Owners and restorers of traditional houses want a copper wall lantern for the front door. It should look hand-made, weather well, and show its lamps clearly from the front and both sides. The house wiring switches or dims it.

The householder changes lamps from the front, standing on a step, with one hand, no tools and no loose parts. An electrician hangs the lantern on an ordinary outlet box and joins it to the house's live, neutral and earth wires. Walls may be brick, render or boards, and boxes are rarely quite level. A broken pane must be replaceable with hand tools.

This is a premium product: looks and long life come before price.

The maker is a lighting and metalwork firm. It can cut, form, machine, join and finish metal in sheet, bar and tube. It also buys from foundries, spinners, platers, powder coaters, plastics moulders, glass merchants and electrical wholesalers.

| Item | Target or limit |
|---|---|
| Volume | 400 a year |
| Height | 450 to 600 mm |
| Width, closed, handles included | 225 mm at most |
| Projection from wall, closed | 215 mm at most |
| Mass, with mounting kit | 4 kg at most |
| Lamps | two, E12 candelabra cap, 120 V, up to 60 W each |
| Lamp to nearest glass | 25 mm at least |
| Way in for hand and lamp | 120 x 300 mm at least |
| Effort to open | 10 N at most |
| Sideways push on a lamp being changed | 10 N, no lasting bend |
| Outlet box | 4 in, #8-32 screws on 70 or 89 mm centres |
| Box out of level | correct up to 3° |
| Place | outdoors, -30 to +40 °C; UL 1598, wet locations |

---

**1. What the brief loads and limits**

Two 60 W lamps draw 1 A and release 120 W inside a small box, so air must pass through while rain stays out. The main loads are the lantern's weight on one outlet box, 10 N on a lamp, and a door left open. At about 4.5 kg the weight is 44 N. Acting at mid-depth, 89 mm from the wall, it makes 3.9 N·m.

**2. A front door, not a lifting roof**

With a lifting roof, the user would reach over the top edge and 180 mm down to the lamp tips, holding the roof in the other hand. A lift-out front pane is a loose 0.35 kg sheet of glass on a step. A side-hung door leaves a way in of 153 x 380 mm and no loose part.

The body is 178 mm square and 403 mm high. An arched hood adds 114 mm, for 517 mm in all.

**3. A riveted frame of pans and posts**

- A one-piece wrap loses about two thirds of its front and sides to the openings: 144,000 of 215,000 mm².
- A cast frame with 3 mm walls is four times as thick as sheet. Its pans and posts alone would weigh about 4 kg, the whole allowance.
- Folded strips and trays of 0.76 mm copper nest well and need no special tooling. The top and floor pans have rims that serve as cross rails. Four angle posts lap over them, with 3 mm copper rivets. Two side rivets at each rear corner keep the sides square.

**4. Letting heat out and keeping rain out**

Sixteen 8 mm holes in the floor give 804 mm² for air and drainage. Five 40 x 6 mm slots in the top give 1,160 mm². A soldered ring 10 mm high keeps water on the roof from running into the slots.

The hood is open at its left and right ends. The deflector under it has walls facing those ends and opens to front and back, so rain driven square in at the ends meets a wall first.

**5. Glass that can move and come out**

Copper grows more than glass: (17 - 9) x 10⁻⁶ x 400 mm x 100 K = 0.3 mm. Tempered panes may also come 1.6 mm over size. The 3 mm panes therefore have 1 mm free at each long edge, 2 mm over the door pane and 3.5 mm over the side panes.

Soft copper fingers, bent by hand, hold the panes and can be lifted again. A door pane 1.6 mm under size and pushed to one side leaves a gap of 3.6 mm at the other. Fingers short enough to hide behind the stiles, 3.5 mm, would let that edge go. Those at the door's sides are therefore 5 mm long: they keep 1.4 mm of the glass, and show by 1.5 mm. The door pane stands on a silicone block that keeps it clear of the rivets.

**6. Door and latch**

The stiles and rails have stiffening legs behind, and their riveted laps are soft-soldered to keep the door square. The door weighs about 0.55 kg. Its pull on each of two brass butt hinges, 300 mm apart, is 5.5 N x 76 / 300 = 1.4 N.

A brass lever on a shoulder rivet drops behind a joggled keeper. A wave washer holds the lever where it is left. It frees the door after a little over 70° of lift. Its curled grip stands beyond the side, where a finger can get under it.

**7. Lamps on one stem from the back**

Lamps standing on the floor would sit among the drain holes. Instead a brass stem leaves the back panel, turns up into a hub and feeds two arms. The lamps are on 76 mm centres, and each bulb is 31.7 mm from the nearest pane.

A 10 N push at the bulb's widest point acts 98.5 mm above the arm:

- Arm, 6.35 x 0.8 mm tube: 985 N·mm / 17.3 mm³ = 57 MPa.
- Stem, 7.94 x 1.6 mm tube, with the cluster's weight: 1,750 N·mm / 43 mm³ = 41 MPa.

Both stay under the yield of C260 brass fully softened by brazing, about 75 MPa, though the arm's margin is thin. At the bulb's tip, 140 mm above the arm, the same push gives 81 MPa and bends it, so the arms need stouter tube. Two flats on the stem's ferrule keep the cluster upright. A 1.9 mm brass channel behind the thin back panel carries the moment up to the mounting point. Its flat foot sees 1,750 N·mm / 19 mm³ = 92 MPa, so it must be of hard-rolled sheet, not soft.

**8. Hanging on one nipple**

Screws through the back into the box would have to be started blind and would add holes to seal. One threaded lamp nipple with a cap nut, reached through the door, does the job. Its bending is 44 N x 16 mm / 38 mm³ = 19 MPa. The gasket and the tipping moment pull with about 120 N on 21 mm², which adds 6 MPa; C360 brass yields above 120 MPa.

One nipple lets the lantern turn. With the door swung right back, the turning moment is 5.5 N x 150 mm = 0.8 N·m. An ear on the steel crossbar stands between the channel's legs 38 mm above the nipple and takes this as 22 N.

A cable tie in the hub is the leads' only strain relief, so the lantern must never hang by them. A 1 mm steel cord, 100 mm long between its end stops, carries it while the wires are joined. One stop sits outside the channel's leg; the other goes up through a keyhole in the crossbar's ear and slides forward. The lantern then hangs about 75 mm low, and the leads have 150 mm to spare. It still covers the box, so the wires are drawn out and joined beside it. The cord carries the weight but doesn't keep the lantern upright: it pulls 20 mm off the middle, at about the height of the centre of mass, so the lantern tips sideways unless it is steadied. Before release its anchor must move to the middle, well above the centre of mass, and the drop be worked out again. The cord's 0.4 mm² of steel carries 44 N at 110 MPa.

**9. A dry wiring room**

The back panel stands 21.5 mm from the wall: 0.76 mm panel, 16 mm channel, 0.76 mm cover and 4 mm of squeezed gasket. The copper rear cover tucks 8.5 mm behind the top pan's rim and opens only toward the box. Its foam ring is squeezed from 6 to 4 mm, with an estimated 100 N, still to be tested.

**10. Making 400 a year**

- Copper sheet pieces: laser-cut, folded and darkened. They share one thickness and one bend radius, and the trays have relief at the corners. The hood is also rolled.
- Lever, keeper and channel: laser-cut C260 brass, then formed.
- Hub, cap, plug, collars, seats, ferrule and cap nut: turned from C360 bar, with milling on the hub and ferrule.
- Shoulder rivet: turned from copper, its tail upset in place.
- Arms and stem: bent C260 tube with straight ends for brazing.
- Sleeves and vent ring: sawn from stock tube.
- Gasket: cut with a steel-rule die.
- Crossbar: laser-cut, folded and tapped steel, zinc plated. The ear's keyhole lies close to the bend, so it is milled after folding.
- Bought: glass, hinges, steel cord and its stops, plain rivets, lamp holders, bulbs, insulators, wire, connectors, nipple, nuts, screws, washers, standoffs, wire bushes, ring terminals, the cable tie and the setting block.

**11. Order of assembly**

1. Solder the side panes' tabs to the posts. Build the roof with its ring, deflector and hood.
2. Rivet pans, posts and back panel together.
3. Build the unglazed door with its own tabs, hang it, then line up and rivet the keeper. All riveting ends here, before any glass is in.
4. Fit the side panes through the door and bend their fingers.
5. Thread the cord through the channel's leg, crimp on its stop and solder the stop to the leg. Fit the channel and earth screw. Braze and wire the lamp cluster, then clamp it to the back.
6. Fit rear cover, gasket and door pane. Test earth, insulation and light.
7. On site, fix and level the crossbar, hook the cord into its ear, join the wires, hang the lantern, tighten the cap nut and fit the bulbs.

**12. Check against the brief**

| Target | Verdict |
|---|---|
| Volume | Not shown: no piece needs costly tooling, but the hours per lantern have still to be worked out |
| Height | Met: 517 mm |
| Width | Met: 202 mm, from side rivet heads to grip |
| Projection | Met: 191 mm to the front of the grip |
| Mass | Missed: about 4.5 kg. Copper sheet 0.38 m² x 6.8 = 2.6 kg, glass 0.15 m² x 7.5 = 1.1 kg, the rest 0.8 kg |
| Lamps | Met: two E12 holders in parallel, rated 75 W, with nothing between them and the house's switch or dimmer |
| Lamp to glass | Met: 31.7 mm at the side panes |
| Lamps in view | Met: the bulbs span 106 mm behind a 126 mm door opening, and 30 mm behind 118 mm side openings, though seen square from the side the nearer bulb hides the other |
| Way in | Met: 153 x 380 mm in the body; about 135 mm wide with the door at only 90°, where its hinge stile's leg stands in the way |
| Opening effort | To be tested, with the washer's drag |
| Push on lamp | Missed at the bulb's tip, where the arms pass yield by calculation; once they are stouter, the brazed joints and the channel's flat foot still need proof by test |
| Box centres | Met: slots for 70 and 89 mm |
| Levelling | Met: 3.9° at 89 mm centres, more at 70 mm |
| Outdoor range, wet locations, heat | To be tested to UL 1598 |
| Weathering, long life | Not shown: corrosion and door-cycle tests to be run |
| Pane replacement | Met with hand tools, but side panes only off the wall |
| Price | Not costed |

Trade-offs I accept:

- The rear cover costs 0.4 kg. Without it the lantern would still miss 4 kg, and the wiring would be open to water.
- A side pane comes out only when tilted about 20°, across the space where the lamps stand. The lamp cluster must come out first.
- The retainers' rivets stand only one diameter from the sheet's edge, but each carries just half the pane's 3.5 N.
- The box's two screws must lie roughly level. Whether boxes with upright screws must be served is still to be asked of the buyer. A rough wall also needs caulk along the top and sides.

**13. A free door and 0.5 kg too much**

The model that follows has neither the stay nor the thinner copper, and both hold up its release, as do the arms and the cord's anchor.

- The door has no gasket and no stay, so in wind the other hand must hold it, which misses the one-handed lamp change. Forced past its 165° stop with more than an estimated 4 N, it twists. It needs a stay that holds it open short of that stop, sized for a wind load still to be worked out.
- The lantern is 0.5 kg too heavy. Copper of 0.55 mm everywhere but in the door saves 0.35 m² x 0.21 mm x 8.9 = 0.65 kg. The door would then stand 0.21 mm proud of the posts at its hinges, which has to be worked out; the thinner frame's stiffness must be tested, and the lantern weighed with its stay, for which only about 0.1 kg is left.

design.py (build123d, millimetres) builds the pieces and their assembly, and ends with product, the parts list, where each made piece names the folder of its shop programs. Its other words: bodies: what moves as one, the first standing still; joins: how the copies of a body hold; joints: a tree, each at 0 in the pose drawn; after: joints that move first; holds_by: the pair that keeps a setting, or hand, or load; stops: copies that meet at the end of a range; cables: drawn only; order: each copy with the way it comes from, and how far; show: about six seconds of the product at work; stands: false if it is held, hung or bolted down; mounted: what a wall, door or bench holds; yearly: how many are made in a year; spec: the ratings, loads, sizes and flows of such a product; turn: leaves its place by turning. Part 1 of 2:

FILE: design.py
"""Riveted copper wall lantern with a glazed door, an arched hood and two candle lamps."""
from math import radians, tan

from build123d import *


# Body
T = 0.76
WIDTH, HEIGHT = 178, 403
DEPTH = 178
FACE, RIM, GAP = 12.5, 11.5, 0.8  # face of posts and stiles, rim of the pans, joint round the door
FRONT_LEG, REAR_LEG, WALL_LEG, SIDE_RIM = 22, 38, 14, 19  # hidden legs of the posts, side rims of the pans
RECESS = 21.5  # wiring room behind the back panel
CORNER_RELIEF, INSET = 3, 1.6  # at the pans' corners; ends that stop short of another piece's bend
RIVET_D, RIVET_HOLE, RIVET_END = 3, 3.1, 5.5
SIDE_RIVET_IN, BRACE_RIVET_IN, BACK_RIVET_PITCH = 7, 27, 160
SIDE, MID, FRONT, WALL = WIDTH / 2, HEIGHT / 2, -DEPTH / 2, DEPTH / 2
BACK = WALL - RECESS
CORNER_X, CORNER_Z = SIDE - FACE / 2, MID - RIVET_END
SIDE_RIVET_Y = WALL - SIDE_RIVET_IN
RIM_RIVET_Y = [-SIDE_RIVET_Y, WALL - BRACE_RIVET_IN, SIDE_RIVET_Y]  # two at each rear corner keep the sides square
BACK_RIVET_Z = [-BACK_RIVET_PITCH, 0, BACK_RIVET_PITCH]

# Hood and vents
HOOD_W, HOOD_H = 145, 114
HOOD_R, HOOD_FOOT, HOOD_RIVET_X, HOOD_RIVET_Y = 76, 19, 55, 63  # an open-ended arch on inturned feet
VENT_L, VENT_W, VENT_PITCH, VENTS = 40, 6, 10, 5
CURB_D, CURB_WALL, CURB_H = 63.5, 1, 10  # keeps water on the top from running into the vents
DRAIN_D, DRAIN_PITCH, DRAINS = 8, 40, 4
WEEP_D, WEEP_IN = 5, 8  # drain the floor behind the back panel
DEFLECTOR_W, DEFLECTOR_L, DEFLECTOR_H, FOOT = 76, 100, 25, 14
HOOD_RIVETS = [(x, y) for x in (-HOOD_RIVET_X, HOOD_RIVET_X) for y in (-HOOD_RIVET_Y, HOOD_RIVET_Y)]
DEFLECTOR_RIVETS = [(s * (DEFLECTOR_W + FOOT) / 2, 0) for s in (-1, 1)]

# Door
STILE_SHORT, RAIL_FACE, RAIL_RIVET_IN, RAIL_RIVET_PITCH = 4, 13, 6, 46
STILE_LEG, STILE_LEAN, RAIL_LEG = 16, 5, 7  # stiffening legs; those of the stiles lean in to swing past the posts
DOOR_X, DOOR_Z = SIDE - FACE - GAP, MID - RIM - GAP  # outer edges of stiles and rails, from the middle
STILE_X, RAIL_Z = DOOR_X - FACE / 2, DOOR_Z - RAIL_RIVET_IN  # their rivet lines

# Glazing
GLASS, SEAM, GLASS_PLAY = 3, 0.5, 1
DOOR_HEAD_PLAY, SIDE_HEAD_PLAY = 2, 3.5  # room over the panes; tempered glass may come 1.6 over size
DOOR_LAP, SIDE_LAP = 2.5, 5  # glass behind the frame
FINGER_SHOW = 1.5  # the door's side fingers reach past the stiles, to hold a pane that is 1.6 under size
TAB_W, TAB_FOOT, TAB_Z = 10, 7, 100
FINGER_W, TAB_STEP = 4, 2.2  # the fingers over the glass are narrower than their roots, so that a thumb folds them at the step
RETAINER_L, RETAINER_FOOT, TONGUE_W, LEDGE_W, LEDGE_DEPTH = 60, 7.3, 36, 25, 4.5
BLOCK_H = 1.5  # a setting block keeps the door pane clear of the rivets
DOOR_TAB_X, LEDGE_Z = DOOR_X - FACE + DOOR_LAP + GLASS_PLAY, DOOR_Z - RAIL_FACE + DOOR_LAP + BLOCK_H
DOOR_PANE = (2 * (DOOR_TAB_X - GLASS_PLAY), 2 * LEDGE_Z - BLOCK_H - DOOR_HEAD_PLAY)
SIDE_PANE = (DEPTH - FRONT_LEG - REAR_LEG + 2 * SIDE_LAP, HEIGHT - 2 * T - SIDE_HEAD_PLAY)
SIDE_PANE_Y = (FRONT_LEG - REAR_LEG) / 2

# Hinges
HINGE_L, LEAF_W, HINGE_END, LEAF_RIVET_X, LEAF_RIVET_Z = 28, 10, 51.5, 6, 9
KNUCKLES, KNUCKLE_PLAY = 5, 0.15
PIN_D, KNUCKLE_BORE = 2, 2.1
KNUCKLE_R = KNUCKLE_BORE / 2 + T
HINGE_X, HINGE_Y, HINGE_Z = -DOOR_X - GAP / 2, FRONT - KNUCKLE_R, [HINGE_END - MID, MID - HINGE_END]
DOOR_SWING = 165  # until the rivets of the two leaves meet

# Latch
STRIP, LATCH_Z, LATCH_CORNER = 1.9, 199.5, 2
LEVER_W, LEVER_TAIL, LEVER_REACH, GRIP_R, GRIP_CURL = 9, 5.5, 35.5, 6.3, 300
WAVE_GAP, KEEPER_RISE, KEEPER_ANGLE = 0.7, 3.2, 45
PIVOT_HEAD_D, RIVET_HEAD_H = 5.6, 1.8
PIVOT_D, PIVOT_PLAY, PIVOT_TAIL_D, PIVOT_TAIL_H = 4, 0.2, 4.5, 1.5  # the shoulder keeps the lever free
KEEPER_W, KEEPER_UP, KEEPER_DOWN, KEEPER_RIVET_Z = 10, 12, 38, [-15, -33]
LEVER_DROP, LEVER_SWING = -2.5, 274  # down to the keeper's slope, and over until it meets the keeper's foot

# Standard faces
IP_D, IP_PITCH, IP_DRILL, IP_CLEAR = 10, 0.941, 9.1, 10.5  # lamp thread 1/8 IP, that is 1/8-27 NPSM: major 9.91 to 10.08
IP_RELIEF_D, RELIEF_W = 8.7, 1.5  # thread relief
E12_D, E12_PITCH, E12_L = 12, 2.54, 12  # candelabra cap E12
BOX_CENTRES, BOX_SCREW_D, BOX_SCREW_PITCH, BOX_SCREW_L = (70, 89), 4.17, 0.794, 12.7  # outlet box, screws #8-32
M4_D, M4_PITCH, M4_DRILL, M4_CLEAR = 4, 0.7, 3.3, 4.5  # earth screws M4
M3_D, M3_PITCH, M3_CLEAR, STANDOFF_D = 3, 0.5, 3.4, 4.2  # cover and holder screws M3, self-clinching standoffs

# Lamp cluster
CLUSTER_Y = -4
HUB_D, HUB_H, HUB_ROUND, HUB_Z = 35.5, 37, 14, 55
HUB_THREAD, HUB_PITCH, HUB_THREAD_L, HUB_FLOOR = 30, 1, 6, 9  # M30 x 1
CAP_H, CAP_ROUND = 14, 12
CAP_SPIGOT, CAP_RELIEF_D, CAP_BORE, CAP_ROOF = 5.5, 28.6, 24, 12
PLUG_D, PLUG_H = 12, 6.5
SPIGOT_L, PLUG_L, EDGE = 6.5, 12, 0.3
BRAZE_L = 6  # each tube end bottoms in a seat of this depth
ARM_HOLE, STEM_HOLE, COLLAR_HOLE, WIREWAY = 6.4, 8, 8.3, 4.8  # brazed seats and wireways
ARM_D, ARM_R, ARM_Z, LAMP_X, SLEEVE_Z = 6.35, 14, 81, 38, 115.5  # 1/4 in tube
ARM_WALL, STEM_WALL = 0.8, 1.6
COLLAR_D, COLLAR_H, COLLAR_ROUND = 9.5, 2, 1
COLLAR_SPIGOT_D, COLLAR_SPIGOT_L, SPOT_D, SPOT_DEPTH = 8.2, 4.3, 9.6, 0.7  # the collars sit in spot faces
STEM_D, STEM_Z, FERRULE_D, FERRULE_ROUND = 7.938, 29, 13, 1.5  # 5/16 in tube
STEM_R, FERRULE_H, FERRULE_TAIL = 16, 8, 8.5
KEY_D, KEY_AF, KEY_L, KEY_PLAY = 12, 10.2, 2.3, 0.2  # two flats on the ferrule's neck keep the cluster upright
SLEEVE_D, SLEEVE_H, SEAT_LIP, NECK_D, NECK_H = 20.637, 37, 1, 8, 1.5  # 13/16 in tube
SLEEVE_WALL, SEAT_REGISTER, SLIP = 0.5, 2.5, 0.2
SOCKET_D, SOCKET_H, SOCKET_ROOM, PAPER = 18, 31, 13, 0.5
SET_SCREW_L, SET_SCREW_Z = 3, 3.7  # locks the lamp holder on its thread
BULB_D, BULB_H, BULB_NECK = 29.5, 67.5, 17
REGISTER_D = SLEEVE_D - 2 * SLEEVE_WALL - SLIP
COLLAR_X = HUB_D / 2 - SPOT_DEPTH
ARM_IN = HUB_D / 2 + COLLAR_H - BRAZE_L
ARM_TOP = SLEEVE_Z - NECK_H + BRAZE_L
SOCKET_Z = SLEEVE_Z + SEAT_LIP + SEAT_REGISTER

# Mounting and wiring
KNOB_D, KNOB_DOME_D = 21, 13.5
KNOB_RIM, KNOB_SHOULDER, KNOB_H, KNOB_THREAD_L, KNOB_DRILL_L = 2.5, 5, 24, 13.5, 16.5
KNOB_POINT = IP_DRILL / 2 / tan(radians(59))  # the drill's cone
BAR_L, BAR_W, BAR_T, BAR_GROUND_X, BAR_SWIVEL = 102, 22, 2.66, 26, 6  # its slots let it be levelled on the box
EAR_Z, EAR_H, EAR_PLAY, EAR_LEAD = 38, 16, 0.4, 3  # the crossbar's ear enters the wire channel and stops the lantern turning
NIPPLE_L, NIPPLE_IN, NUT_AF, NUT_H, WASHER_D, WASHER_T = 38.1, 11.5, 14.3, 3.2, 19, 0.8
CORD_D, CORD_HOLE, CORD_STOP_D, CORD_STOP_H = 1, 1.6, 3, 4  # the cord carries the lantern while its wires are joined
CORD_Y, CORD_Z = 8, 20  # its hole in the wire channel's leg
CORD_IN, CORD_SLIDE, CORD_PASS = 9.2, 3.6, 3.6  # its keyhole in the crossbar's ear
EARTH_Z, STAR_T, LUG_T, LUG_NECK, LUG_L = 70, 0.5, 0.8, 6, 13
CHANNEL_W, CHANNEL_LEG, CHANNEL_END, SPANNER_ROOM = 40, 16, 12, 28  # its legs stop short of the cluster's nut, for a crowfoot spanner
COVER_W, COVER_END, COVER_LAP, COVER_HOLE, COVER_SCREW_Z = 130, 13, 8.5, 100, 70  # its head is tucked behind the top pan's rim
GASKET_D, GASKET_BORE, GASKET_T = 127, 105, 6  # round a 4 in outlet box; the wall squeezes it by a third
WIRE_D, TERMINAL_Y, TERMINAL_H = 1.8, 2.5, 3
BUSH_BORE, BUSH_L, BUSH_LIP_D, BUSH_LIP = 4, 5, 7, 1
CONNECTOR_X, CONNECTOR_Y, CONNECTOR_Z = {"earth": -14, "neutral": 0, "live": 14}, WALL + 8, MID - 36  # inside the outlet box
LANE_X, LANE_Y = 9, BACK + 12  # the leads' way inside the wire channel
SPLICE_Y, SPLICE_Z = 6, ARM_Z - 8
WEB = BACK + T + STRIP  # rear face of the wire channel's web
COVER_Y = BACK + T + CHANNEL_LEG + T  # outer face of the rear cover
COVER_H = HEIGHT - RIM + COVER_LAP - COVER_END
COVER_MID = COVER_END + COVER_H / 2
COVER_SCREWS = [(0, -COVER_SCREW_Z), (0, COVER_SCREW_Z)]

UP = (Align.CENTER, Align.CENTER, Align.MIN)
DOWN = (Align.CENTER, Align.CENTER, Align.MAX)


def strip(*points, t=T):
    """Section of a bent strip about its middle line; the inside radius is one thickness."""
    with BuildLine() as middle:
        FilletPolyline(*points, radius=1.5 * t)
    face = middle.wire().offset_2d(t / 2, side=Side.LEFT, closed=False)
    other = middle.wire().offset_2d(t / 2, side=Side.RIGHT, closed=False)
    ends = [Line(a, min(other @ 0, other @ 1, key=lambda b: (b - a).length), mode=Mode.PRIVATE) for a in (face @ 0, face @ 1)]
    return Face(Wire([*face.edges(), *other.edges(), *[end.edge() for end in ends]]))


def curl(r, t, angle):
    """Section of a curl about the origin: it starts at +y and runs round by +x."""
    with BuildSketch() as section:
        with BuildLine():
            outer, inner = [CenterArc((0, 0), radius, 90, -angle) for radius in (r, r - t)]
            Line(outer @ 0, inner @ 0)
            Line(outer @ 1, inner @ 1)
        make_face()
    return section.sketch


def pierce(plane, points, d=RIVET_HOLE):
    """Holes through everything, square to the plane."""
    with Locations(plane):
        with Locations(*points):
            Cylinder(d / 2, 3 * HEIGHT, mode=Mode.SUBTRACT)


def outer_edge(part, z):
    """The outer round edge at this height."""
    return part.edges().filter_by(GeomType.CIRCLE).filter_by(Plane.XY).filter_by_position(Axis.Z, z - 0.01, z + 0.01).sort_by(SortBy.RADIUS)[-1]


def spigot(z, length, way, d=IP_D, relief_d=IP_RELIEF_D):
    """A male thread with relief and lead-in, standing on z and pointing up (1) or down (-1)."""
    lead = (d - relief_d) / 2
    with Locations(Location((0, 0, z), (90 - 90 * way, 0, 0))):
        Cylinder(relief_d / 2, length, align=UP)
        with Locations((0, 0, RELIEF_W)):
            Cylinder(d / 2, length - RELIEF_W - lead, align=UP)
        with Locations((0, 0, length - lead)):
            Cone(d / 2, relief_d / 2, lead, align=UP)


def tray(half_x, half_y, side_rim, end_rim):
    """A sheet with four folded rims, its outer face on z = 0."""
    with BuildPart() as part:
        for plane, across, along, high in ((Plane.XZ, half_x, half_y, side_rim), (Plane.YZ, half_y, half_x, end_rim)):
            rim = across - T / 2
            with BuildSketch(plane):
                add(strip((-rim, high), (-rim, T / 2), (rim, T / 2), (rim, high)))
            extrude(amount=along + T - CORNER_RELIEF, both=True)
            with BuildSketch(plane):
                with Locations((-rim, high), (rim, high)):
                    Rectangle(T, high - 3 * T, align=(Align.CENTER, Align.MAX))
            extrude(amount=along + T - INSET, both=True)
    return part.part


def pan():
    """A tray that fits inside the posts, with its rivet holes."""
    with BuildPart() as part:
        add(tray(SIDE - T, WALL - T, SIDE_RIM, RIM))
        with Locations(*[(x, FRONT + 2 * T, RIVET_END) for x in (-CORNER_X, CORNER_X)]):
            Cylinder(RIVET_HOLE / 2, 4 * T, rotation=(90, 0, 0), mode=Mode.SUBTRACT)
        pierce(Plane.YZ, [(y, RIVET_END) for y in RIM_RIVET_Y])
    return part.part


def make_floor_pan():
    with BuildPart() as part:
        add(pan())
        with GridLocations(DRAIN_PITCH, DRAIN_PITCH, DRAINS, DRAINS):
            Hole(DRAIN_D / 2)
        pierce(Plane.XY, [(s * DRAIN_PITCH, WALL - WEEP_IN) for s in (-1, 1)], WEEP_D)
    return part.part


def make_top_pan():
    with BuildPart() as part:
        add(pan())
        with BuildSketch():
            with GridLocations(0, VENT_PITCH, 1, VENTS):
                SlotOverall(VENT_L, VENT_W)
        extrude(amount=T, mode=Mode.SUBTRACT)
        pierce(Plane.XY, HOOD_RIVETS + DEFLECTOR_RIVETS)
    return part.part


def post(hand, face, leg, face_holes=(), side_holes=()):
    """An angle about its outer corner: the face runs to hand * x, the side leg to +y."""
    with BuildPart() as part:
        with BuildSketch():
            add(strip((hand * face, T / 2), (hand * T / 2, T / 2), (hand * T / 2, leg)))
        extrude(amount=MID, both=True)
        if face_holes:
            pierce(Plane.XZ, face_holes)
        pierce(Plane.YZ, [(SIDE_RIVET_IN, -CORNER_Z), (SIDE_RIVET_IN, CORNER_Z), *side_holes])
    return part.part


def make_hinge_post():
    leaves = [(SIDE + HINGE_X - LEAF_RIVET_X, z + dz) for z in HINGE_Z for dz in (-LEAF_RIVET_Z, LEAF_RIVET_Z)]
    return post(1, FACE, FRONT_LEG, [(FACE / 2, -CORNER_Z), (FACE / 2, CORNER_Z), *leaves])


def make_latch_post():
    heights = [-CORNER_Z, CORNER_Z, *[LATCH_Z - MID + z for z in KEEPER_RIVET_Z]]
    return post(-1, FACE, FRONT_LEG, [(-FACE / 2, z) for z in heights])


def make_rear_post():
    rivets = [(BRACE_RIVET_IN, -CORNER_Z), (BRACE_RIVET_IN, CORNER_Z), *[(SIDE_RIVET_IN, z) for z in BACK_RIVET_Z]]
    return post(1, WALL_LEG, REAR_LEG, side_holes=rivets)


def key_hole():
    """Takes the ferrule's neck."""
    with BuildSketch() as hole:
        Circle((KEY_D + KEY_PLAY) / 2)
        Rectangle(2 * KEY_D, KEY_AF + KEY_PLAY, mode=Mode.INTERSECT)
    return hole.sketch


def back_holes():
    """For the nipple, the earth screw and the stem."""
    pierce(Plane.XZ, [(0, 0)], IP_CLEAR)
    pierce(Plane.XZ, [(0, EARTH_Z - MID)], M4_CLEAR)
    extrude(Plane.XZ * Pos(0, STEM_Z - MID) * key_hole(), -STRIP, mode=Mode.SUBTRACT)


def make_back_panel():
    flange_x, flange_y = SIDE - 1.5 * T, RECESS - INSET
    with BuildPart() as part:
        with BuildSketch():
            add(strip((-flange_x, flange_y), (-flange_x, T / 2), (flange_x, T / 2), (flange_x, flange_y)))
        extrude(amount=MID - SIDE_RIM - GAP, both=True)
        with Locations((0, T / 2)):
            Box(WIDTH - 2 * CORNER_RELIEF, T, HEIGHT - 2 * T - GAP)
        pierce(Plane.YZ, [(SIDE_RIVET_Y - BACK, z) for z in BACK_RIVET_Z])
        back_holes()
    return part.part


def make_wire_channel():
    """Holds the leads, carries the lamp cluster's moment up to the nipple, and presses the cover on its gasket."""
    leg, stem, top = (CHANNEL_W - STRIP) / 2, STEM_Z - MID, COVER_SCREW_Z + CHANNEL_END
    with BuildPart() as part:
        with BuildSketch(Plane.XY.offset(top)):
            add(strip((-leg, CHANNEL_LEG), (-leg, STRIP / 2), (leg, STRIP / 2), (leg, CHANNEL_LEG), t=STRIP))
        extrude(amount=stem + SPANNER_ROOM - top)
        with Locations((0, STRIP / 2, stem - CHANNEL_END)):
            Box(CHANNEL_W - 4.5 * STRIP, STRIP, CHANNEL_END + SPANNER_ROOM, align=UP)
        pierce(Plane.XZ, COVER_SCREWS, STANDOFF_D)
        with Locations(sideways(CHANNEL_W / 2, CORD_Y, CORD_Z)):
            Hole(CORD_HOLE / 2, 2 * STRIP)
        back_holes()
    return part.part


def make_rear_cover():
    """Closes the wiring room toward the wall, but for an opening onto the outlet box."""
    with BuildPart() as part:
        add(tray(COVER_W / 2, COVER_H / 2, CHANNEL_LEG + T, CHANNEL_LEG + T))
        box = Plane.XY.shift_origin((0, MID - COVER_MID, 0))
        pierce(box, [(0, 0)], COVER_HOLE)
        pierce(box, COVER_SCREWS, M3_CLEAR)
    return part.part


def make_hood():
    leg, spring = HOOD_R - T / 2, HOOD_H - HOOD_R
    with BuildPart() as part:
        with BuildSketch(Plane.YZ):
            with Locations((0, spring)):
                Circle(HOOD_R)
                Circle(HOOD_R - T, mode=Mode.SUBTRACT)
                Rectangle(2 * HOOD_R, HOOD_R, align=(Align.CENTER, Align.MAX), mode=Mode.SUBTRACT)
            for s in (-1, 1):
                add(strip((s * leg, spring), (s * leg, T / 2), (s * (HOOD_R - HOOD_FOOT), T / 2)))
        extrude(amount=HOOD_W / 2, both=True)
        with Locations(*HOOD_RIVETS):
            Cylinder(RIVET_HOLE / 2, 4 * T, mode=Mode.SUBTRACT)
    return part.part


def make_deflector():
    wall, top, toe = (DEFLECTOR_W - T) / 2, DEFLECTOR_H - T / 2, DEFLECTOR_W / 2 + FOOT
    with BuildPart() as part:
        with BuildSketch(Plane.XZ):
            add(strip((-toe, T / 2), (-wall, T / 2), (-wall, top), (wall, top), (wall, T / 2), (toe, T / 2)))
        extrude(amount=DEFLECTOR_L / 2, both=True)
        pierce(Plane.XY, DEFLECTOR_RIVETS)
    return part.part


def stile(hand, holes):
    """A door stile about its rivet line; the leg stands at hand * x and ends short of the pans."""
    edge = hand * (FACE - T) / 2
    with BuildPart() as part:
        with BuildSketch():
            add(strip((-hand * FACE / 2, T / 2), (edge, T / 2), (edge - hand * STILE_LEG * tan(radians(STILE_LEAN)), STILE_LEG)))
        extrude(amount=DOOR_Z - T, both=True)
        with BuildSketch(Plane.XZ):
            Rectangle(FACE, HEIGHT - 2 * STILE_SHORT)
            with Locations((hand * FACE / 2, 0)):
                Rectangle(5 * T, 2 * DOOR_Z, mode=Mode.SUBTRACT)  # a relief at each end of the bend
            Rectangle(FACE - 5 * T, 2 * DOOR_Z)
        extrude(amount=-T)
        pierce(Plane.XZ, [(0, -RAIL_Z), (0, RAIL_Z), *holes])
    return part.part


def make_hinge_stile():
    return stile(-1, [(STILE_X + HINGE_X + LEAF_RIVET_X, z + dz) for z in HINGE_Z for dz in (-LEAF_RIVET_Z, LEAF_RIVET_Z)])


def make_latch_stile():
    return stile(1, [(0, LATCH_Z - MID)])

def make_door_rail():
    edge = T / 2 - RAIL_RIVET_IN
    with BuildPart() as part:
        with BuildSketch(Plane.YZ):
            add(strip((T / 2, RAIL_FACE - RAIL_RIVET_IN), (T / 2, edge), (RAIL_LEG, edge)))
        extrude(amount=DOOR_X - INSET, both=True)
        pierce(Plane.XZ, [(s * x, 0) for s in (-1, 1) for x in (RAIL_RIVET_PITCH / 2, STILE_X)])
    return part.part


def make_glass_retainer(lip_set=True):
    """A foot on two rivets, a ledge on z = 0, and two fingers that are bent up behind the door pane."""
    lip, high = GLASS + T / 2, BLOCK_H + DOOR_LAP
    tongue = [(lip, -T / 2), (lip, high)] if lip_set else [(lip + high, -T / 2)]
    with BuildPart() as part:
        with BuildSketch(Plane.YZ):
            add(strip((T / 2, -RETAINER_FOOT), (T / 2, -T / 2), *tongue))
        extrude(amount=TONGUE_W / 2, both=True)
        with BuildSketch(Plane.XZ):
            Rectangle(RETAINER_L, RETAINER_FOOT, align=(Align.CENTER, Align.MAX))
            Rectangle(TONGUE_W + 2, 3 * T, align=(Align.CENTER, Align.MAX), mode=Mode.SUBTRACT)
        extrude(amount=-T)
        with Locations((0, TAB_STEP)):
            Box(TONGUE_W - 2 * FINGER_W, 3 * high, 3 * high, align=(Align.CENTER, Align.MIN, Align.CENTER), mode=Mode.SUBTRACT)
            Box(LEDGE_W, LEDGE_DEPTH - TAB_STEP, T, align=(Align.CENTER, Align.MIN, Align.MAX))
        pierce(Plane.XZ, [(s * RAIL_RIVET_PITCH / 2, LEDGE_Z - RAIL_Z) for s in (-1, 1)])
    return part.part

def pane_tab(lap, lip_set):
    """Soldered by its foot on y = 0; its finger is bent over the pane, which lies to +x."""
    lip, reach = GLASS + 1.5 * T, GLASS_PLAY + lap
    tongue = [(-T / 2, lip), (reach, lip)] if lip_set else [(-T / 2, lip + reach)]
    with BuildPart() as part:
        with BuildSketch():
            add(strip((-TAB_FOOT, T / 2), (-T / 2, T / 2), *tongue))
        extrude(amount=TAB_W / 2, both=True)
        with Locations(*[(0, T + TAB_STEP, s * (TAB_W + FINGER_W) / 2) for s in (-1, 1)]):
            Box(3 * reach, 3 * reach, TAB_W, align=(Align.CENTER, Align.MIN, Align.CENTER), mode=Mode.SUBTRACT)
    return part.part


def make_glass_tab(lip_set=True):
    """For the side panes, which nothing else holds in."""
    return pane_tab(SIDE_LAP, lip_set)


def make_door_tab(lip_set=True):
    return pane_tab(DOOR_LAP + FINGER_SHOW, lip_set)


def pane(width, height):
    with BuildPart() as part:
        Box(width, GLASS, height, align=(Align.CENTER, Align.MIN, Align.MIN))
        chamfer(part.edges().filter_by(Axis.Y, reverse=True), SEAM)
    return part.part


def make_door_pane():
    return pane(*DOOR_PANE)


def make_side_pane():
    return pane(*SIDE_PANE)


def make_latch_lever():
    with BuildPart() as part:
        with BuildSketch():
            with Locations((LEVER_REACH, 0)):
                Rectangle(LEVER_REACH + LEVER_TAIL, STRIP, align=Align.MAX)
            with Locations((LEVER_REACH, -GRIP_R)):
                add(curl(GRIP_R, STRIP, GRIP_CURL))
        extrude(amount=LEVER_W / 2, both=True)
        fillet(part.edges().filter_by(Axis.Y).group_by(Axis.X)[0], LATCH_CORNER)
        pierce(Plane.XZ, [(0, 0)], PIVOT_D + PIVOT_PLAY)
    return part.part


def make_pivot_rivet(tail_set=True):
    """A shoulder rivet; its head bears on z = 0."""
    shoulder, r = STRIP + WAVE_GAP, PIVOT_HEAD_D / 2
    with BuildPart() as part:
        with BuildSketch(Plane.XZ):
            with BuildLine():
                Polyline((0, RIVET_HEAD_H), (0, 0), (r, 0))
                TangentArc((0, RIVET_HEAD_H), (r, 0), tangent=(1, 0))
            make_face()
        revolve(axis=Axis.Z)
        Cylinder(PIVOT_D / 2, shoulder, align=DOWN)
        Cylinder(RIVET_D / 2, shoulder + T, align=DOWN)
        with Locations((0, 0, -shoulder - T)):
            d = PIVOT_TAIL_D if tail_set else RIVET_D
            Cylinder(d / 2, PIVOT_TAIL_H * (PIVOT_TAIL_D / d) ** 2, align=DOWN)
    return part.part


def make_keeper():
    """About the lever's middle line; pressed just past level, the lever wedges on the slope and draws the door shut."""
    a = radians(KEEPER_ANGLE)
    drop = (CORNER_X + KEEPER_W / 2 - STILE_X) * tan(radians(LEVER_DROP))
    knee = drop - LEVER_W / 2 - (WAVE_GAP + STRIP) / tan(a) - STRIP / 2 * tan(a / 2)
    base, tongue = -STRIP / 2, -STRIP / 2 - KEEPER_RISE
    with BuildPart() as part:
        with BuildSketch(Plane.YZ):
            add(strip((base, -KEEPER_DOWN), (base, knee), (tongue, knee + KEEPER_RISE / tan(a)), (tongue, KEEPER_UP), t=STRIP))
        extrude(amount=KEEPER_W / 2, both=True)
        corners = part.edges().filter_by(Axis.Y).group_by(Axis.Z)
        fillet(corners[0] + corners[-1], LATCH_CORNER)
        pierce(Plane.XZ, [(0, z) for z in KEEPER_RIVET_Z])
    return part.part


def make_hub():
    with BuildPart() as part:
        Cylinder(HUB_D / 2, HUB_H, align=UP)
        fillet(outer_edge(part, 0), HUB_ROUND)
        chamfer(outer_edge(part, HUB_H), EDGE)
        with Locations((0, 0, HUB_H)):
            CounterBoreHole((HUB_THREAD - HUB_PITCH) / 2, HUB_THREAD / 2, HUB_THREAD_L, HUB_H - HUB_FLOOR)
        with Locations(Rot(180, 0, 0)):
            CounterBoreHole(WIREWAY / 2, STEM_HOLE / 2, BRAZE_L)
        with Locations(*[sideways(s * HUB_D / 2, 0, ARM_Z - HUB_Z) for s in (-1, 1)]):
            CounterBoreHole(COLLAR_HOLE / 2, SPOT_D / 2, SPOT_DEPTH, HUB_D / 2)
    return part.part


def make_hub_cap():
    with BuildPart() as part:
        Cylinder(HUB_D / 2, CAP_H, align=UP)
        fillet(outer_edge(part, CAP_H), CAP_ROUND)
        chamfer(outer_edge(part, 0), EDGE)
        spigot(0, CAP_SPIGOT, -1, HUB_THREAD, CAP_RELIEF_D)
        with Locations((0, 0, CAP_H - CAP_ROOF)):
            Cylinder(CAP_BORE / 2, HUB_H, align=DOWN, mode=Mode.SUBTRACT)
        Hole(IP_D / 2)
    return part.part


def make_hub_plug():
    with BuildPart() as part:
        Cylinder(PLUG_D / 2, PLUG_H, align=UP)
        spigot(0, PLUG_L, -1)
    return part.part


def make_arm_collar():
    high = SPOT_DEPTH + COLLAR_H
    with BuildPart() as part:
        Cylinder(COLLAR_D / 2, high, align=UP)
        fillet(outer_edge(part, high), COLLAR_ROUND)
        Cylinder(COLLAR_SPIGOT_D / 2, COLLAR_SPIGOT_L, align=DOWN)
        with Locations((0, 0, high)):
            CounterBoreHole(WIREWAY / 2, ARM_HOLE / 2, BRAZE_L)
    return part.part


def elbow(d, wall, radius, run, rise):
    """A tube that runs along +x from the origin and turns up."""
    with BuildPart() as part:
        with BuildLine(Plane.XZ):
            FilletPolyline((0, 0), (run, 0), (run, rise), radius=radius)
        with BuildSketch(Plane.YZ):
            Circle(d / 2)
            Circle(d / 2 - wall, mode=Mode.SUBTRACT)
        sweep()
    return part.part


ARM = (ARM_D, ARM_WALL, ARM_R, LAMP_X - ARM_IN, ARM_TOP - ARM_Z)
STEM = (STEM_D, STEM_WALL, STEM_R, BACK - FERRULE_H + BRAZE_L - CLUSTER_Y, HUB_Z + BRAZE_L - STEM_Z)


def make_arm():
    return elbow(*ARM)


def make_stem():
    return elbow(*STEM)


def make_stem_ferrule():
    with BuildPart() as part:
        Cylinder(FERRULE_D / 2, FERRULE_H, align=UP)
        fillet(outer_edge(part, FERRULE_H), FERRULE_ROUND)
        with BuildSketch():
            Circle(KEY_D / 2)
            Rectangle(KEY_D, KEY_AF, mode=Mode.INTERSECT)
        extrude(amount=-KEY_L)
        spigot(-KEY_L, FERRULE_TAIL - KEY_L, -1)
        with Locations((0, 0, FERRULE_H)):
            CounterBoreHole(WIREWAY / 2, STEM_HOLE / 2, BRAZE_L)
    return part.part


def make_socket_seat():
    with BuildPart() as part:
        Cylinder(SLEEVE_D / 2, SEAT_LIP, align=UP)
        chamfer(outer_edge(part, 0), SEAT_LIP / 2)
        Cylinder(REGISTER_D / 2, SEAT_LIP + SEAT_REGISTER, align=UP)
        Cylinder(NECK_D / 2, NECK_H, align=DOWN)
        spigot(SEAT_LIP + SEAT_REGISTER, SPIGOT_L, 1)
        with Locations(Location((0, 0, -NECK_H), (180, 0, 0))):
            CounterBoreHole(WIREWAY / 2, ARM_HOLE / 2, BRAZE_L)
    return part.part


def tube(outer, inner, height):
    with BuildPart() as part:
        Cylinder(outer / 2, height, align=UP)
        Hole(inner / 2)
    return part.part


def make_vent_curb():
    return tube(CURB_D, CURB_D - 2 * CURB_WALL, CURB_H)


def make_wall_gasket():
    return tube(GASKET_D, GASKET_BORE, GASKET_T)


def make_candle_sleeve():
    return tube(SLEEVE_D, SLEEVE_D - 2 * SLEEVE_WALL, SLEEVE_H)


def make_cap_nut():
    r = KNOB_DOME_D / 2
    with BuildPart() as part:
        with BuildSketch(Plane.XZ):
            with BuildLine():
                Polyline((r, KNOB_H - r), (r, KNOB_SHOULDER), (KNOB_D / 2, KNOB_RIM), (KNOB_D / 2, 0), (IP_D / 2, 0), (IP_D / 2, KNOB_THREAD_L),
                         (IP_DRILL / 2, KNOB_THREAD_L), (IP_DRILL / 2, KNOB_DRILL_L), (0, KNOB_DRILL_L + KNOB_POINT), (0, KNOB_H))
                CenterArc((0, KNOB_H - r), r, 0, 90)
            make_face()
        revolve(axis=Axis.Z)
    return part.part


def make_crossbar(tapped=True):
    """A strap for the outlet box, with an upright arm that ends in an ear."""
    with BuildPart() as part:
        with BuildSketch(Plane.YZ):
            add(strip((0, BAR_T / 2), (EAR_Z, BAR_T / 2), (EAR_Z, EAR_H), t=BAR_T))
        extrude(amount=(CHANNEL_W - 2 * STRIP - EAR_PLAY) / 2, both=True)
        chamfer(part.edges().filter_by(Axis.Y).group_by(Axis.Z)[-1], EAR_LEAD)
        with BuildSketch(Plane.XZ):  # the keyhole in the ear: the cord's stop comes up near the wall and slides forward
            with Locations((0, CORD_IN)):
                Circle(CORD_PASS / 2)
            with Locations((0, CORD_IN + CORD_SLIDE / 2)):
                SlotCenterToCenter(CORD_SLIDE, CORD_HOLE, rotation=90)
        extrude(amount=MID, both=True, mode=Mode.SUBTRACT)
        with BuildSketch():
            RectangleRounded(BAR_L, BAR_W, 4)
            with Locations(*[(s * centres / 2, 0) for centres in BOX_CENTRES for s in (-1, 1)]):
                SlotCenterToCenter(BAR_SWIVEL, M4_CLEAR, rotation=90, mode=Mode.SUBTRACT)
        extrude(amount=BAR_T)
        if tapped:
            pierce(Plane.XY, [(0, 0)], IP_D)
            pierce(Plane.XY, [(-BAR_GROUND_X, 0)], M4_D)
    return part.part


# Bought parts; their threads, teeth and ribs are drawn plain
def leaf(knuckles):
    """A hinge leaf about its pin, lying to -x."""
    pitch, root = (HINGE_L + KNUCKLE_PLAY) / KNUCKLES, KNUCKLE_R + 0.3
    with BuildPart() as part:
        with Locations((-LEAF_W, KNUCKLE_R)):
            Box(LEAF_W - root, T, HINGE_L, align=(Align.MIN, Align.MAX, Align.CENTER))
        with BuildSketch(*[Plane.XY.offset(k * pitch) for k in knuckles]):
            Circle(KNUCKLE_R)
            with Locations((0, KNUCKLE_R)):
                Rectangle(root, T, align=Align.MAX)
        extrude(amount=(pitch - KNUCKLE_PLAY) / 2, both=True)
        pierce(Plane.XZ, [(-LEAF_RIVET_X, -LEAF_RIVET_Z), (-LEAF_RIVET_X, LEAF_RIVET_Z)])
    return part.part


def make_post_leaf():
    with BuildPart() as part:
        add(leaf((-2, 0, 2)))
        Cylinder(PIN_D / 2, HINGE_L)
    return part.part


def make_door_leaf():
    with BuildPart() as part:
        add(leaf((-1, 1)))
        Hole(KNUCKLE_BORE / 2)
    return part.part


def make_setting_block():
    with BuildPart() as part:
        Box(LEDGE_W, GLASS, BLOCK_H, align=(Align.CENTER, Align.MIN, Align.MIN))
    return part.part


def make_insulator():
    return tube(SOCKET_D + SLIP + 2 * PAPER, SOCKET_D + SLIP, SLEEVE_H - SEAT_REGISTER - 1)


def make_socket():
    with BuildPart() as part:
        Cylinder(SOCKET_D / 2, SOCKET_H, align=UP)
        Cylinder(IP_D / 2, SOCKET_ROOM, align=UP, mode=Mode.SUBTRACT)
        with Locations((0, TERMINAL_Y, SOCKET_ROOM), (0, -TERMINAL_Y, SOCKET_ROOM)):  # live to the centre contact, neutral to the shell
            Cylinder(1.5, TERMINAL_H, align=DOWN)
        with Locations((0, 0, SOCKET_H)):
            Hole(E12_D / 2, E12_L)
        with Locations(facing(0, -SOCKET_D / 2, SET_SCREW_Z)):
            Hole(M3_D / 2, SOCKET_D / 2)
    return part.part


def make_bulb():
    r, low = BULB_D / 2, SOCKET_H + SEAT_REGISTER - SLEEVE_H
    with BuildPart() as part:
        with BuildSketch(Plane.XZ):
            with BuildLine():
                Polyline((0, BULB_H), (0, low - E12_L), (E12_D / 2, low - E12_L), (E12_D / 2, low), (BULB_NECK / 2, 0))
                flame = Spline((BULB_NECK / 2, 0), (0.82 * r, 9), (r, 26), (0.78 * r, 45.5), (0.27 * r, BULB_H - 2.5))
                TangentArc(flame @ 1, (0, BULB_H), tangent=flame % 1)
            make_face()
        revolve(axis=Axis.Z)
    return part.part


def make_rivet(grip):
    """A round-head rivet as set, from z = 0 to -grip."""
    r, h = 0.875 * RIVET_D, RIVET_HEAD_H
    with BuildPart() as part:
        with BuildSketch(Plane.XZ):
            with BuildLine():
                Polyline((r, 0), (RIVET_D / 2, 0), (RIVET_D / 2, -grip), (r, -grip))
                TangentArc((0, h), (r, 0), tangent=(1, 0))
                TangentArc((0, -grip - h), (r, -grip), tangent=(1, 0))
                Line((0, h), (0, -grip - h))
            make_face()
        revolve(axis=Axis.Z)
    return part.part


def nut(across, bore, height):
    with BuildPart() as part:
        with BuildSketch():
            RegularPolygon(across / 2, 6, major_radius=False)
            Circle(bore / 2, mode=Mode.SUBTRACT)
        extrude(amount=height)
    return part.part


def pan_screw(d, length, head_d=8, head_h=3.1):
    with BuildPart() as part:
        Cylinder(head_d / 2, head_h, align=UP)
        fillet(outer_edge(part, head_h), head_d / 5)
        Cylinder(d / 2, length, align=DOWN)
        with Locations((0, 0, head_h)):
            for angle in (0, 90):
                Box(0.55 * head_d, head_d / 8, head_d / 4, rotation=(0, 0, angle), align=DOWN, mode=Mode.SUBTRACT)
    return part.part


def make_set_screw():
    with BuildPart() as part:
        Cylinder(M3_D / 2, SET_SCREW_L, align=DOWN)
        chamfer(outer_edge(part, -SET_SCREW_L), 0.35)
        with BuildSketch():
            RegularPolygon(0.75, 6, major_radius=False)
        extrude(amount=-1.2, mode=Mode.SUBTRACT)
    return part.part


def make_ring_terminal():
    with BuildPart() as part:
        with BuildSketch():
            Circle(4)
            Rectangle(4, LUG_L, align=(Align.CENTER, Align.MIN))
            Circle(2.15, mode=Mode.SUBTRACT)
        extrude(amount=LUG_T)
        with Locations((0, LUG_L, 2)):
            Cylinder(2, LUG_L - LUG_NECK, rotation=(-90, 0, 0), align=DOWN)
    return part.part


def make_wire_bush():
    with BuildPart() as part:
        Cylinder(BUSH_LIP_D / 2, BUSH_LIP, align=UP)
        Cylinder(WIREWAY / 2, BUSH_L, align=DOWN)
        Hole(BUSH_BORE / 2)
    return part.part


def make_cable_tie():
    """Drawn tight round the supply pair; it can't pass the stem's bush, and so takes a pull on the leads."""
    with BuildPart() as part:
        Cylinder(BUSH_BORE / 2 + 1, 2.5, align=UP)
        with Locations((0, BUSH_BORE / 2 + 2.5)):
            Box(4.5, 4, 4.5, align=UP)
        Hole(BUSH_BORE / 2)
    return part.part


def connector(d, length):
    with BuildPart() as part:
        Cone(d / 2, d / 3, length, align=UP)
        Cylinder(d / 2 - 1, length / 4, align=UP, mode=Mode.SUBTRACT)
    return part.part


def facing(x, y, z, spin=0):
    """A place whose z points out of the front."""
    return Location((x, y, z), (90, 0, spin))


def rearward(x, y, z):
    """A place whose z points into the wall."""
    return Location((x, y, z), (-90, 0, 0))


def sideways(x, y, z):
    """A place whose z points out of the nearer side."""
    return Location((x, y, z), (0, 90 if x > 0 else -90, 0))


if __name__ == "__main__":
    rear_post, rail, retainer, tab, side_pane = make_rear_post(), make_door_rail(), make_glass_retainer(), make_glass_tab(), make_side_pane()
    post_leaf, door_leaf, door_tab = make_post_leaf(), make_door_leaf(), make_door_tab()
    collar, arm, seat, sleeve = make_arm_collar(), make_arm(), make_socket_seat(), make_candle_sleeve()
    socket, set_screw, insulator, bulb = make_socket(), make_set_screw(), make_insulator(), make_bulb()
    rivet, keeper_rivet = make_rivet(2 * T), make_rivet(T + STRIP)
    lock_nut, box_screw = nut(NUT_AF, IP_D, NUT_H), pan_screw(BOX_SCREW_D, BOX_SCREW_L)
    standoff, cover_screw = tube(STANDOFF_D, M3_D, CHANNEL_LEG), pan_screw(M3_D, 6, 5.6, 2.4)
    terminal, star, bush = make_ring_terminal(), tube(8, 4.3, STAR_T), make_wire_bush()
    cord_stop = tube(CORD_STOP_D, CORD_D, CORD_STOP_H)
    wire_nut, splice = connector(11, 22), connector(7.5, 20)
    BOTH, LAMPS = (-1, 1), (-LAMP_X, LAMP_X)
    side_tab_y = SIDE_PANE[0] / 2 + GLASS_PLAY

    assembly = Compound(children=[
        make_floor_pan(),  # Floor pan-1
        Location((0, 0, HEIGHT), (0, 180, 0)) * make_top_pan(),  # Top pan-1
        Location((-SIDE, FRONT, MID)) * make_hinge_post(),  # Hinge post-1
        Location((SIDE, FRONT, MID)) * make_latch_post(),  # Latch post-1
        Location((-SIDE, WALL, MID), (180, 0, 0)) * rear_post,  # Rear post-1
        Location((SIDE, WALL, MID), (0, 0, 180)) * rear_post,  # Rear post-2
        Location((0, BACK, MID)) * make_back_panel(),  # Back panel-1
        Location((0, BACK + T, MID)) * make_wire_channel(),  # Wire channel-1
        *[rearward(x, BACK + T, MID + z) * standoff for x, z in COVER_SCREWS],  # Standoff
        facing(0, COVER_Y, COVER_MID) * make_rear_cover(),  # Rear cover-1
        *[rearward(x, COVER_Y, MID + z) * cover_screw for x, z in COVER_SCREWS],  # Cover screw
        rearward(0, COVER_Y, MID) * make_wall_gasket(),  # Wall gasket-1
        Location((0, 0, HEIGHT)) * make_vent_curb(),  # Vent curb-1
        Location((0, 0, HEIGHT)) * make_hood(),  # Hood-1
        Location((0, 0, HEIGHT)) * make_deflector(),  # Deflector-1

        *[Location((s * (SIDE - 2 * T), SIDE_PANE_Y, T), (0, 0, 90 * s)) * side_pane for s in BOTH],  # Side pane
        *[Plane((s * (SIDE - T), SIDE_PANE_Y + e * side_tab_y, MID + z), (0, -e, 0), (0, 0, -s * e)).location * tab
          for s in BOTH for e in BOTH for z in (-TAB_Z, TAB_Z)],  # Glass tab
        *[Location((s * DOOR_TAB_X, FRONT + T, MID + z), (0, 90 + 90 * s, 0)) * door_tab for s in BOTH for z in (-TAB_Z, TAB_Z)],  # Door tab
        Location((-STILE_X, FRONT, MID)) * make_hinge_stile(),  # Hinge stile-1
        Location((STILE_X, FRONT, MID)) * make_latch_stile(),  # Latch stile-1
        *[Location((0, FRONT + T, MID + s * RAIL_Z), (0, 90 + 90 * s, 0)) * rail for s in BOTH],  # Door rail
        *[Location((0, FRONT + 2 * T, MID + s * LEDGE_Z), (0, 90 + 90 * s, 0)) * retainer for s in BOTH],  # Glass retainer
        Location((0, FRONT + 2 * T, MID - LEDGE_Z)) * make_setting_block(),  # Setting block-1
        Location((0, FRONT + 2 * T, MID - LEDGE_Z + BLOCK_H)) * make_door_pane(),  # Door pane-1
        *[Location((HINGE_X, HINGE_Y, MID + z)) * post_leaf for z in HINGE_Z],  # Post leaf
        *[Location((HINGE_X, HINGE_Y, MID + z), (0, 180, 0)) * door_leaf for z in HINGE_Z],  # Door leaf
        Location((STILE_X, FRONT - WAVE_GAP, LATCH_Z)) * make_latch_lever(),  # Latch lever-1
        facing(STILE_X, FRONT, LATCH_Z) * tube(9, 4.3, 0.5),  # Wave washer-1
        facing(STILE_X, FRONT - WAVE_GAP - STRIP, LATCH_Z) * make_pivot_rivet(),  # Pivot rivet-1
        Location((CORNER_X, FRONT, LATCH_Z)) * make_keeper(),  # Keeper-1
        *[facing(CORNER_X, FRONT - STRIP, LATCH_Z + z) * keeper_rivet for z in KEEPER_RIVET_Z],  # Keeper rivet
        *[facing(s * CORNER_X, FRONT, MID + e * CORNER_Z) * rivet for s in BOTH for e in BOTH],  # Frame rivet

        *[sideways(s * SIDE, y, MID + e * CORNER_Z) * rivet for s in BOTH for y in RIM_RIVET_Y for e in BOTH],  # Frame rivet
        *[sideways(s * SIDE, SIDE_RIVET_Y, MID + z) * rivet for s in BOTH for z in BACK_RIVET_Z],  # Frame rivet
        *[Location((x, y, HEIGHT + T)) * rivet for x, y in DEFLECTOR_RIVETS + HOOD_RIVETS],  # Hood rivet
        *[facing(s * STILE_X, FRONT, MID + e * RAIL_Z) * rivet for s in BOTH for e in BOTH],  # Door rivet
        *[facing(s * RAIL_RIVET_PITCH / 2, FRONT + T, MID + e * RAIL_Z) * rivet for s in BOTH for e in BOTH],  # Door rivet
        *[facing(HINGE_X + s * LEAF_RIVET_X, FRONT - T, MID + z + e * LEAF_RIVET_Z) * rivet for s in BOTH for z in HINGE_Z for e in BOTH],  # Hinge rivet
        Location((0, CLUSTER_Y, HUB_Z)) * make_hub(),  # Hub-1
        Location((0, CLUSTER_Y, HUB_Z + HUB_H)) * make_hub_cap(),  # Hub cap-1
        Location((0, CLUSTER_Y, HUB_Z + HUB_H + CAP_H)) * make_hub_plug(),  # Hub plug-1
        Location((0, BACK - FERRULE_H + BRAZE_L, STEM_Z), (0, 0, -90)) * make_stem(),  # Stem-1
        facing(0, BACK, STEM_Z) * make_stem_ferrule(),  # Stem ferrule-1
        *[sideways(s * COLLAR_X, CLUSTER_Y, ARM_Z) * collar for s in BOTH],  # Arm collar
        *[Location((s * ARM_IN, CLUSTER_Y, ARM_Z), (0, 0, 90 - 90 * s)) * arm for s in BOTH],  # Arm
        *[Location((x, CLUSTER_Y, SLEEVE_Z)) * seat for x in LAMPS],  # Socket seat
        *[Location((x, CLUSTER_Y, SOCKET_Z)) * socket for x in LAMPS],  # Socket
        *[facing(x, CLUSTER_Y - IP_D / 2 - SET_SCREW_L, SOCKET_Z + SET_SCREW_Z) * set_screw for x in LAMPS],  # Holder screw
        *[Location((x, CLUSTER_Y, SOCKET_Z)) * insulator for x in LAMPS],  # Insulator
        *[Location((x, CLUSTER_Y, SLEEVE_Z + SEAT_LIP)) * sleeve for x in LAMPS],  # Candle sleeve
        *[Location((x, CLUSTER_Y, SLEEVE_Z + SEAT_LIP + SLEEVE_H)) * bulb for x in LAMPS],  # Bulb
        *[Location((0, CLUSTER_Y + s * SPLICE_Y, SPLICE_Z)) * splice for s in BOTH],  # Crimp splice
        *[sideways(s * (COLLAR_X - COLLAR_SPIGOT_L), CLUSTER_Y, ARM_Z) * Rot(180, 0, 0) * bush for s in BOTH],  # Wire bush
        *[Location((x, CLUSTER_Y, SOCKET_Z + SPIGOT_L)) * bush for x in LAMPS],  # Wire bush
        Location((0, CLUSTER_Y, HUB_Z + HUB_FLOOR)) * bush,  # Wire bush-5
        rearward(0, BACK + FERRULE_TAIL, STEM_Z) * bush,  # Wire bush-6
        Location((0, CLUSTER_Y, HUB_Z + HUB_FLOOR + BUSH_LIP)) * make_cable_tie(),  # Cable tie-1
        rearward(0, WEB, STEM_Z) * tube(WASHER_D, IP_CLEAR, WASHER_T),  # Lock washer-1
        rearward(0, WEB + WASHER_T, STEM_Z) * lock_nut,  # Lock nut-1
        facing(0, BACK - STAR_T, EARTH_Z) * pan_screw(M4_D, 10),  # Earth screw-1
        facing(0, BACK, EARTH_Z) * star,  # Star washer-1
        rearward(0, WEB, EARTH_Z) * star,  # Star washer-2
        rearward(0, WEB + STAR_T, EARTH_Z) * Rot(0, 0, 180) * terminal,  # Ring terminal-1
        rearward(0, WEB + STAR_T + LUG_T, EARTH_Z) * nut(7, M4_D, 3.2),  # Earth nut-1
        facing(0, WALL, MID) * make_crossbar(),  # Crossbar-1
        *[facing(s * BOX_CENTRES[0] / 2, WALL - BAR_T, MID) * box_screw for s in BOTH],  # Box screw
        facing(-BAR_GROUND_X, WALL - BAR_T, MID) * star,  # Star washer-3
        facing(-BAR_GROUND_X, WALL - BAR_T - STAR_T, MID, 180) * terminal,  # Ring terminal-2
        facing(-BAR_GROUND_X, WALL - BAR_T - STAR_T - LUG_T, MID) * pan_screw(M4_D, 6),  # Ground screw-1
        rearward(0, BACK - NIPPLE_IN, MID) * tube(IP_D, 7, NIPPLE_L),  # Nipple-1
        facing(0, WALL - BAR_T, MID) * lock_nut,  # Lock nut-2
        rearward(0, WEB, MID) * lock_nut,  # Lock nut-3
        facing(0, BACK, MID) * make_cap_nut(),  # Cap nut-1
        sideways(CHANNEL_W / 2, BACK + T + CORD_Y, MID + CORD_Z) * cord_stop,  # Cord stop-1
        Location((0, WALL - CORD_IN - CORD_SLIDE, MID + EAR_Z + BAR_T / 2)) * cord_stop,  # Cord stop-2
        *[Location((x, CONNECTOR_Y, CONNECTOR_Z)) * wire_nut for x in CONNECTOR_X.values()],  # Wire connector
    ])


def copies(name, *numbers):
    return [f"{name}-{n}" for n in numbers]


def run(name, first, last):
    return copies(name, *range(first, last + 1))


def made(finish, material, *names, **more):
    return {name: {"folder": name.lower().replace(" ", "_"), "material": material, "finish": finish, **more} for name in names}


def thread(male, d, pitch, start, end, x=0):
    return {"male": male, "d": d, "pitch": pitch, "from": [x, 0, start], "to": [x, 0, end]}


def lamp_pipe(male, start, end):
    return thread(male, IP_D, IP_PITCH, start, end)


def rivets(grip):
    return {"bought": f"RIVET {RIVET_D}x{grip:g}", "material": "copper", "finish": COPPER}


def put(names, way, travel, **more):
    return {"put": [names] if isinstance(names, str) else names, "from": way, "travel": travel, **more}


def lead(colour, *through):
    """An 18 AWG fixture wire with FEP insulation, rated 200 C; the 150 mm of spare lead in the box is left out."""
    return {"d": WIRE_D, "finish": f"{colour} plastic", "through": [["frame", list(at), list(way)] for at, way in through]}


def supply(s, colour, x):
    """From a wire connector through the cover's opening, down the wire channel and through the stem to a splice."""
    off, lane = s * WIRE_D * 0.55, (LANE_X + s * WIRE_D, LANE_Y)
    return lead(colour, ((x, CONNECTOR_Y, CONNECTOR_Z + 4), BELOW), ((lane[0], WALL - 2, CONNECTOR_Z - 7), AHEAD), ((*lane, CONNECTOR_Z - 16), BELOW),
                ((*lane, EARTH_Z - 10), BELOW), ((off, LANE_Y + 2, STEM_Z + 5), BELOW),
                ((off, BACK + FERRULE_TAIL + BUSH_LIP, STEM_Z), AHEAD), ((off, CLUSTER_Y + STEM_R, STEM_Z), AHEAD),
                ((off, CLUSTER_Y, STEM_Z + STEM_R), ABOVE), ((off, CLUSTER_Y, HUB_Z + HUB_FLOOR + 4), ABOVE), ((0, CLUSTER_Y + s * SPLICE_Y, SPLICE_Z + 4), ABOVE))


def branch(s, colour, side):
    """From a splice through the arm on one side to the socket's terminal."""
    y, out = CLUSTER_Y + s * WIRE_D * 0.55, (side, 0, 0)
    return lead(colour, ((0, CLUSTER_Y + s * SPLICE_Y, SPLICE_Z + 4), BELOW), ((side * 7, y, SPLICE_Z), ABOVE), ((side * (COLLAR_X - COLLAR_SPIGOT_L - BUSH_LIP), y, ARM_Z), out),
                ((side * (LAMP_X - ARM_R), y, ARM_Z), out), ((side * LAMP_X, y, ARM_Z + ARM_R), ABOVE), ((side * LAMP_X, y, SOCKET_Z + SPIGOT_L + BUSH_LIP), ABOVE),
                ((side * LAMP_X, CLUSTER_Y + s * TERMINAL_Y, SOCKET_Z + SOCKET_ROOM - TERMINAL_H), ABOVE))


COPPER, BRASS = "#85503e copper", "#8f6d1e brass"
ABOVE, BELOW, AHEAD, BEHIND, LEFT, RIGHT = [0, 0, 1], [0, 0, -1], [0, -1, 0], [0, 1, 0], [-1, 0, 0], [1, 0, 0]
POSTS = ["Hinge post-1", "Rear post-1", "Latch post-1", "Rear post-2"]
STILES = ["Hinge stile-1", "Latch stile-1"]
TABS = [*run("Glass tab", 1, 8), *run("Door tab", 1, 4)]
TAB_SEATS = [seat for seat in POSTS + STILES for _ in range(2)]
CORES = [(1, "black", CONNECTOR_X["live"]), (-1, "white", CONNECTOR_X["neutral"])]
BUSH_SEATS = [*run("Arm collar", 1, 2), *run("Socket seat", 1, 2), "Hub-1", "Stem ferrule-1"]
DOOR = [*STILES, *run("Door rail", 1, 2), *run("Glass retainer", 1, 2), *run("Door tab", 1, 4), *run("Door leaf", 1, 2),
        *run("Door rivet", 1, 8), *run("Hinge rivet", 5, 8), "Pivot rivet-1", "Wave washer-1"]
EARTH_JOINT = ((CONNECTOR_X["earth"], CONNECTOR_Y, CONNECTOR_Z + 4), ABOVE)

product = {
    "name": "Copper wall lantern",
    "yearly": 400,
    "pieces": {
        **made(COPPER, "copper", "Floor pan", "Top pan", "Hinge post", "Latch post", "Rear post", "Rear cover", "Hood", "Deflector", "Vent curb"),
        **made(COPPER, "copper", "Hinge stile", "Latch stile", "Door rail"),
        **made("#1c1a1e copper", "copper", "Back panel"),
        **made("black rubber", "foam", "Wall gasket"),  # self-adhesive closed-cell EPDM, drawn free
        **made(COPPER, "copper", "Glass tab", "Door tab", "Glass retainer", "Pivot rivet", set=True),
        **made(BRASS, "brass C260", "Latch lever", "Keeper", "Arm", "Stem", "Candle sleeve", "Wire channel"),
        **made(BRASS, "brass C360", "Arm collar"),
        **made(BRASS, "brass C360", "Hub", threads=[thread(False, HUB_THREAD, HUB_PITCH, HUB_H, HUB_H - HUB_THREAD_L)]),
        **made(BRASS, "brass C360", "Hub cap", threads=[thread(True, HUB_THREAD, HUB_PITCH, -RELIEF_W, -CAP_SPIGOT), lamp_pipe(False, CAP_H, CAP_H - CAP_ROOF)]),
        **made(BRASS, "brass C360", "Hub plug", threads=[lamp_pipe(True, -RELIEF_W, -PLUG_L)]),
        **made(BRASS, "brass C360", "Stem ferrule", threads=[lamp_pipe(True, -KEY_L - RELIEF_W, -FERRULE_TAIL)]),
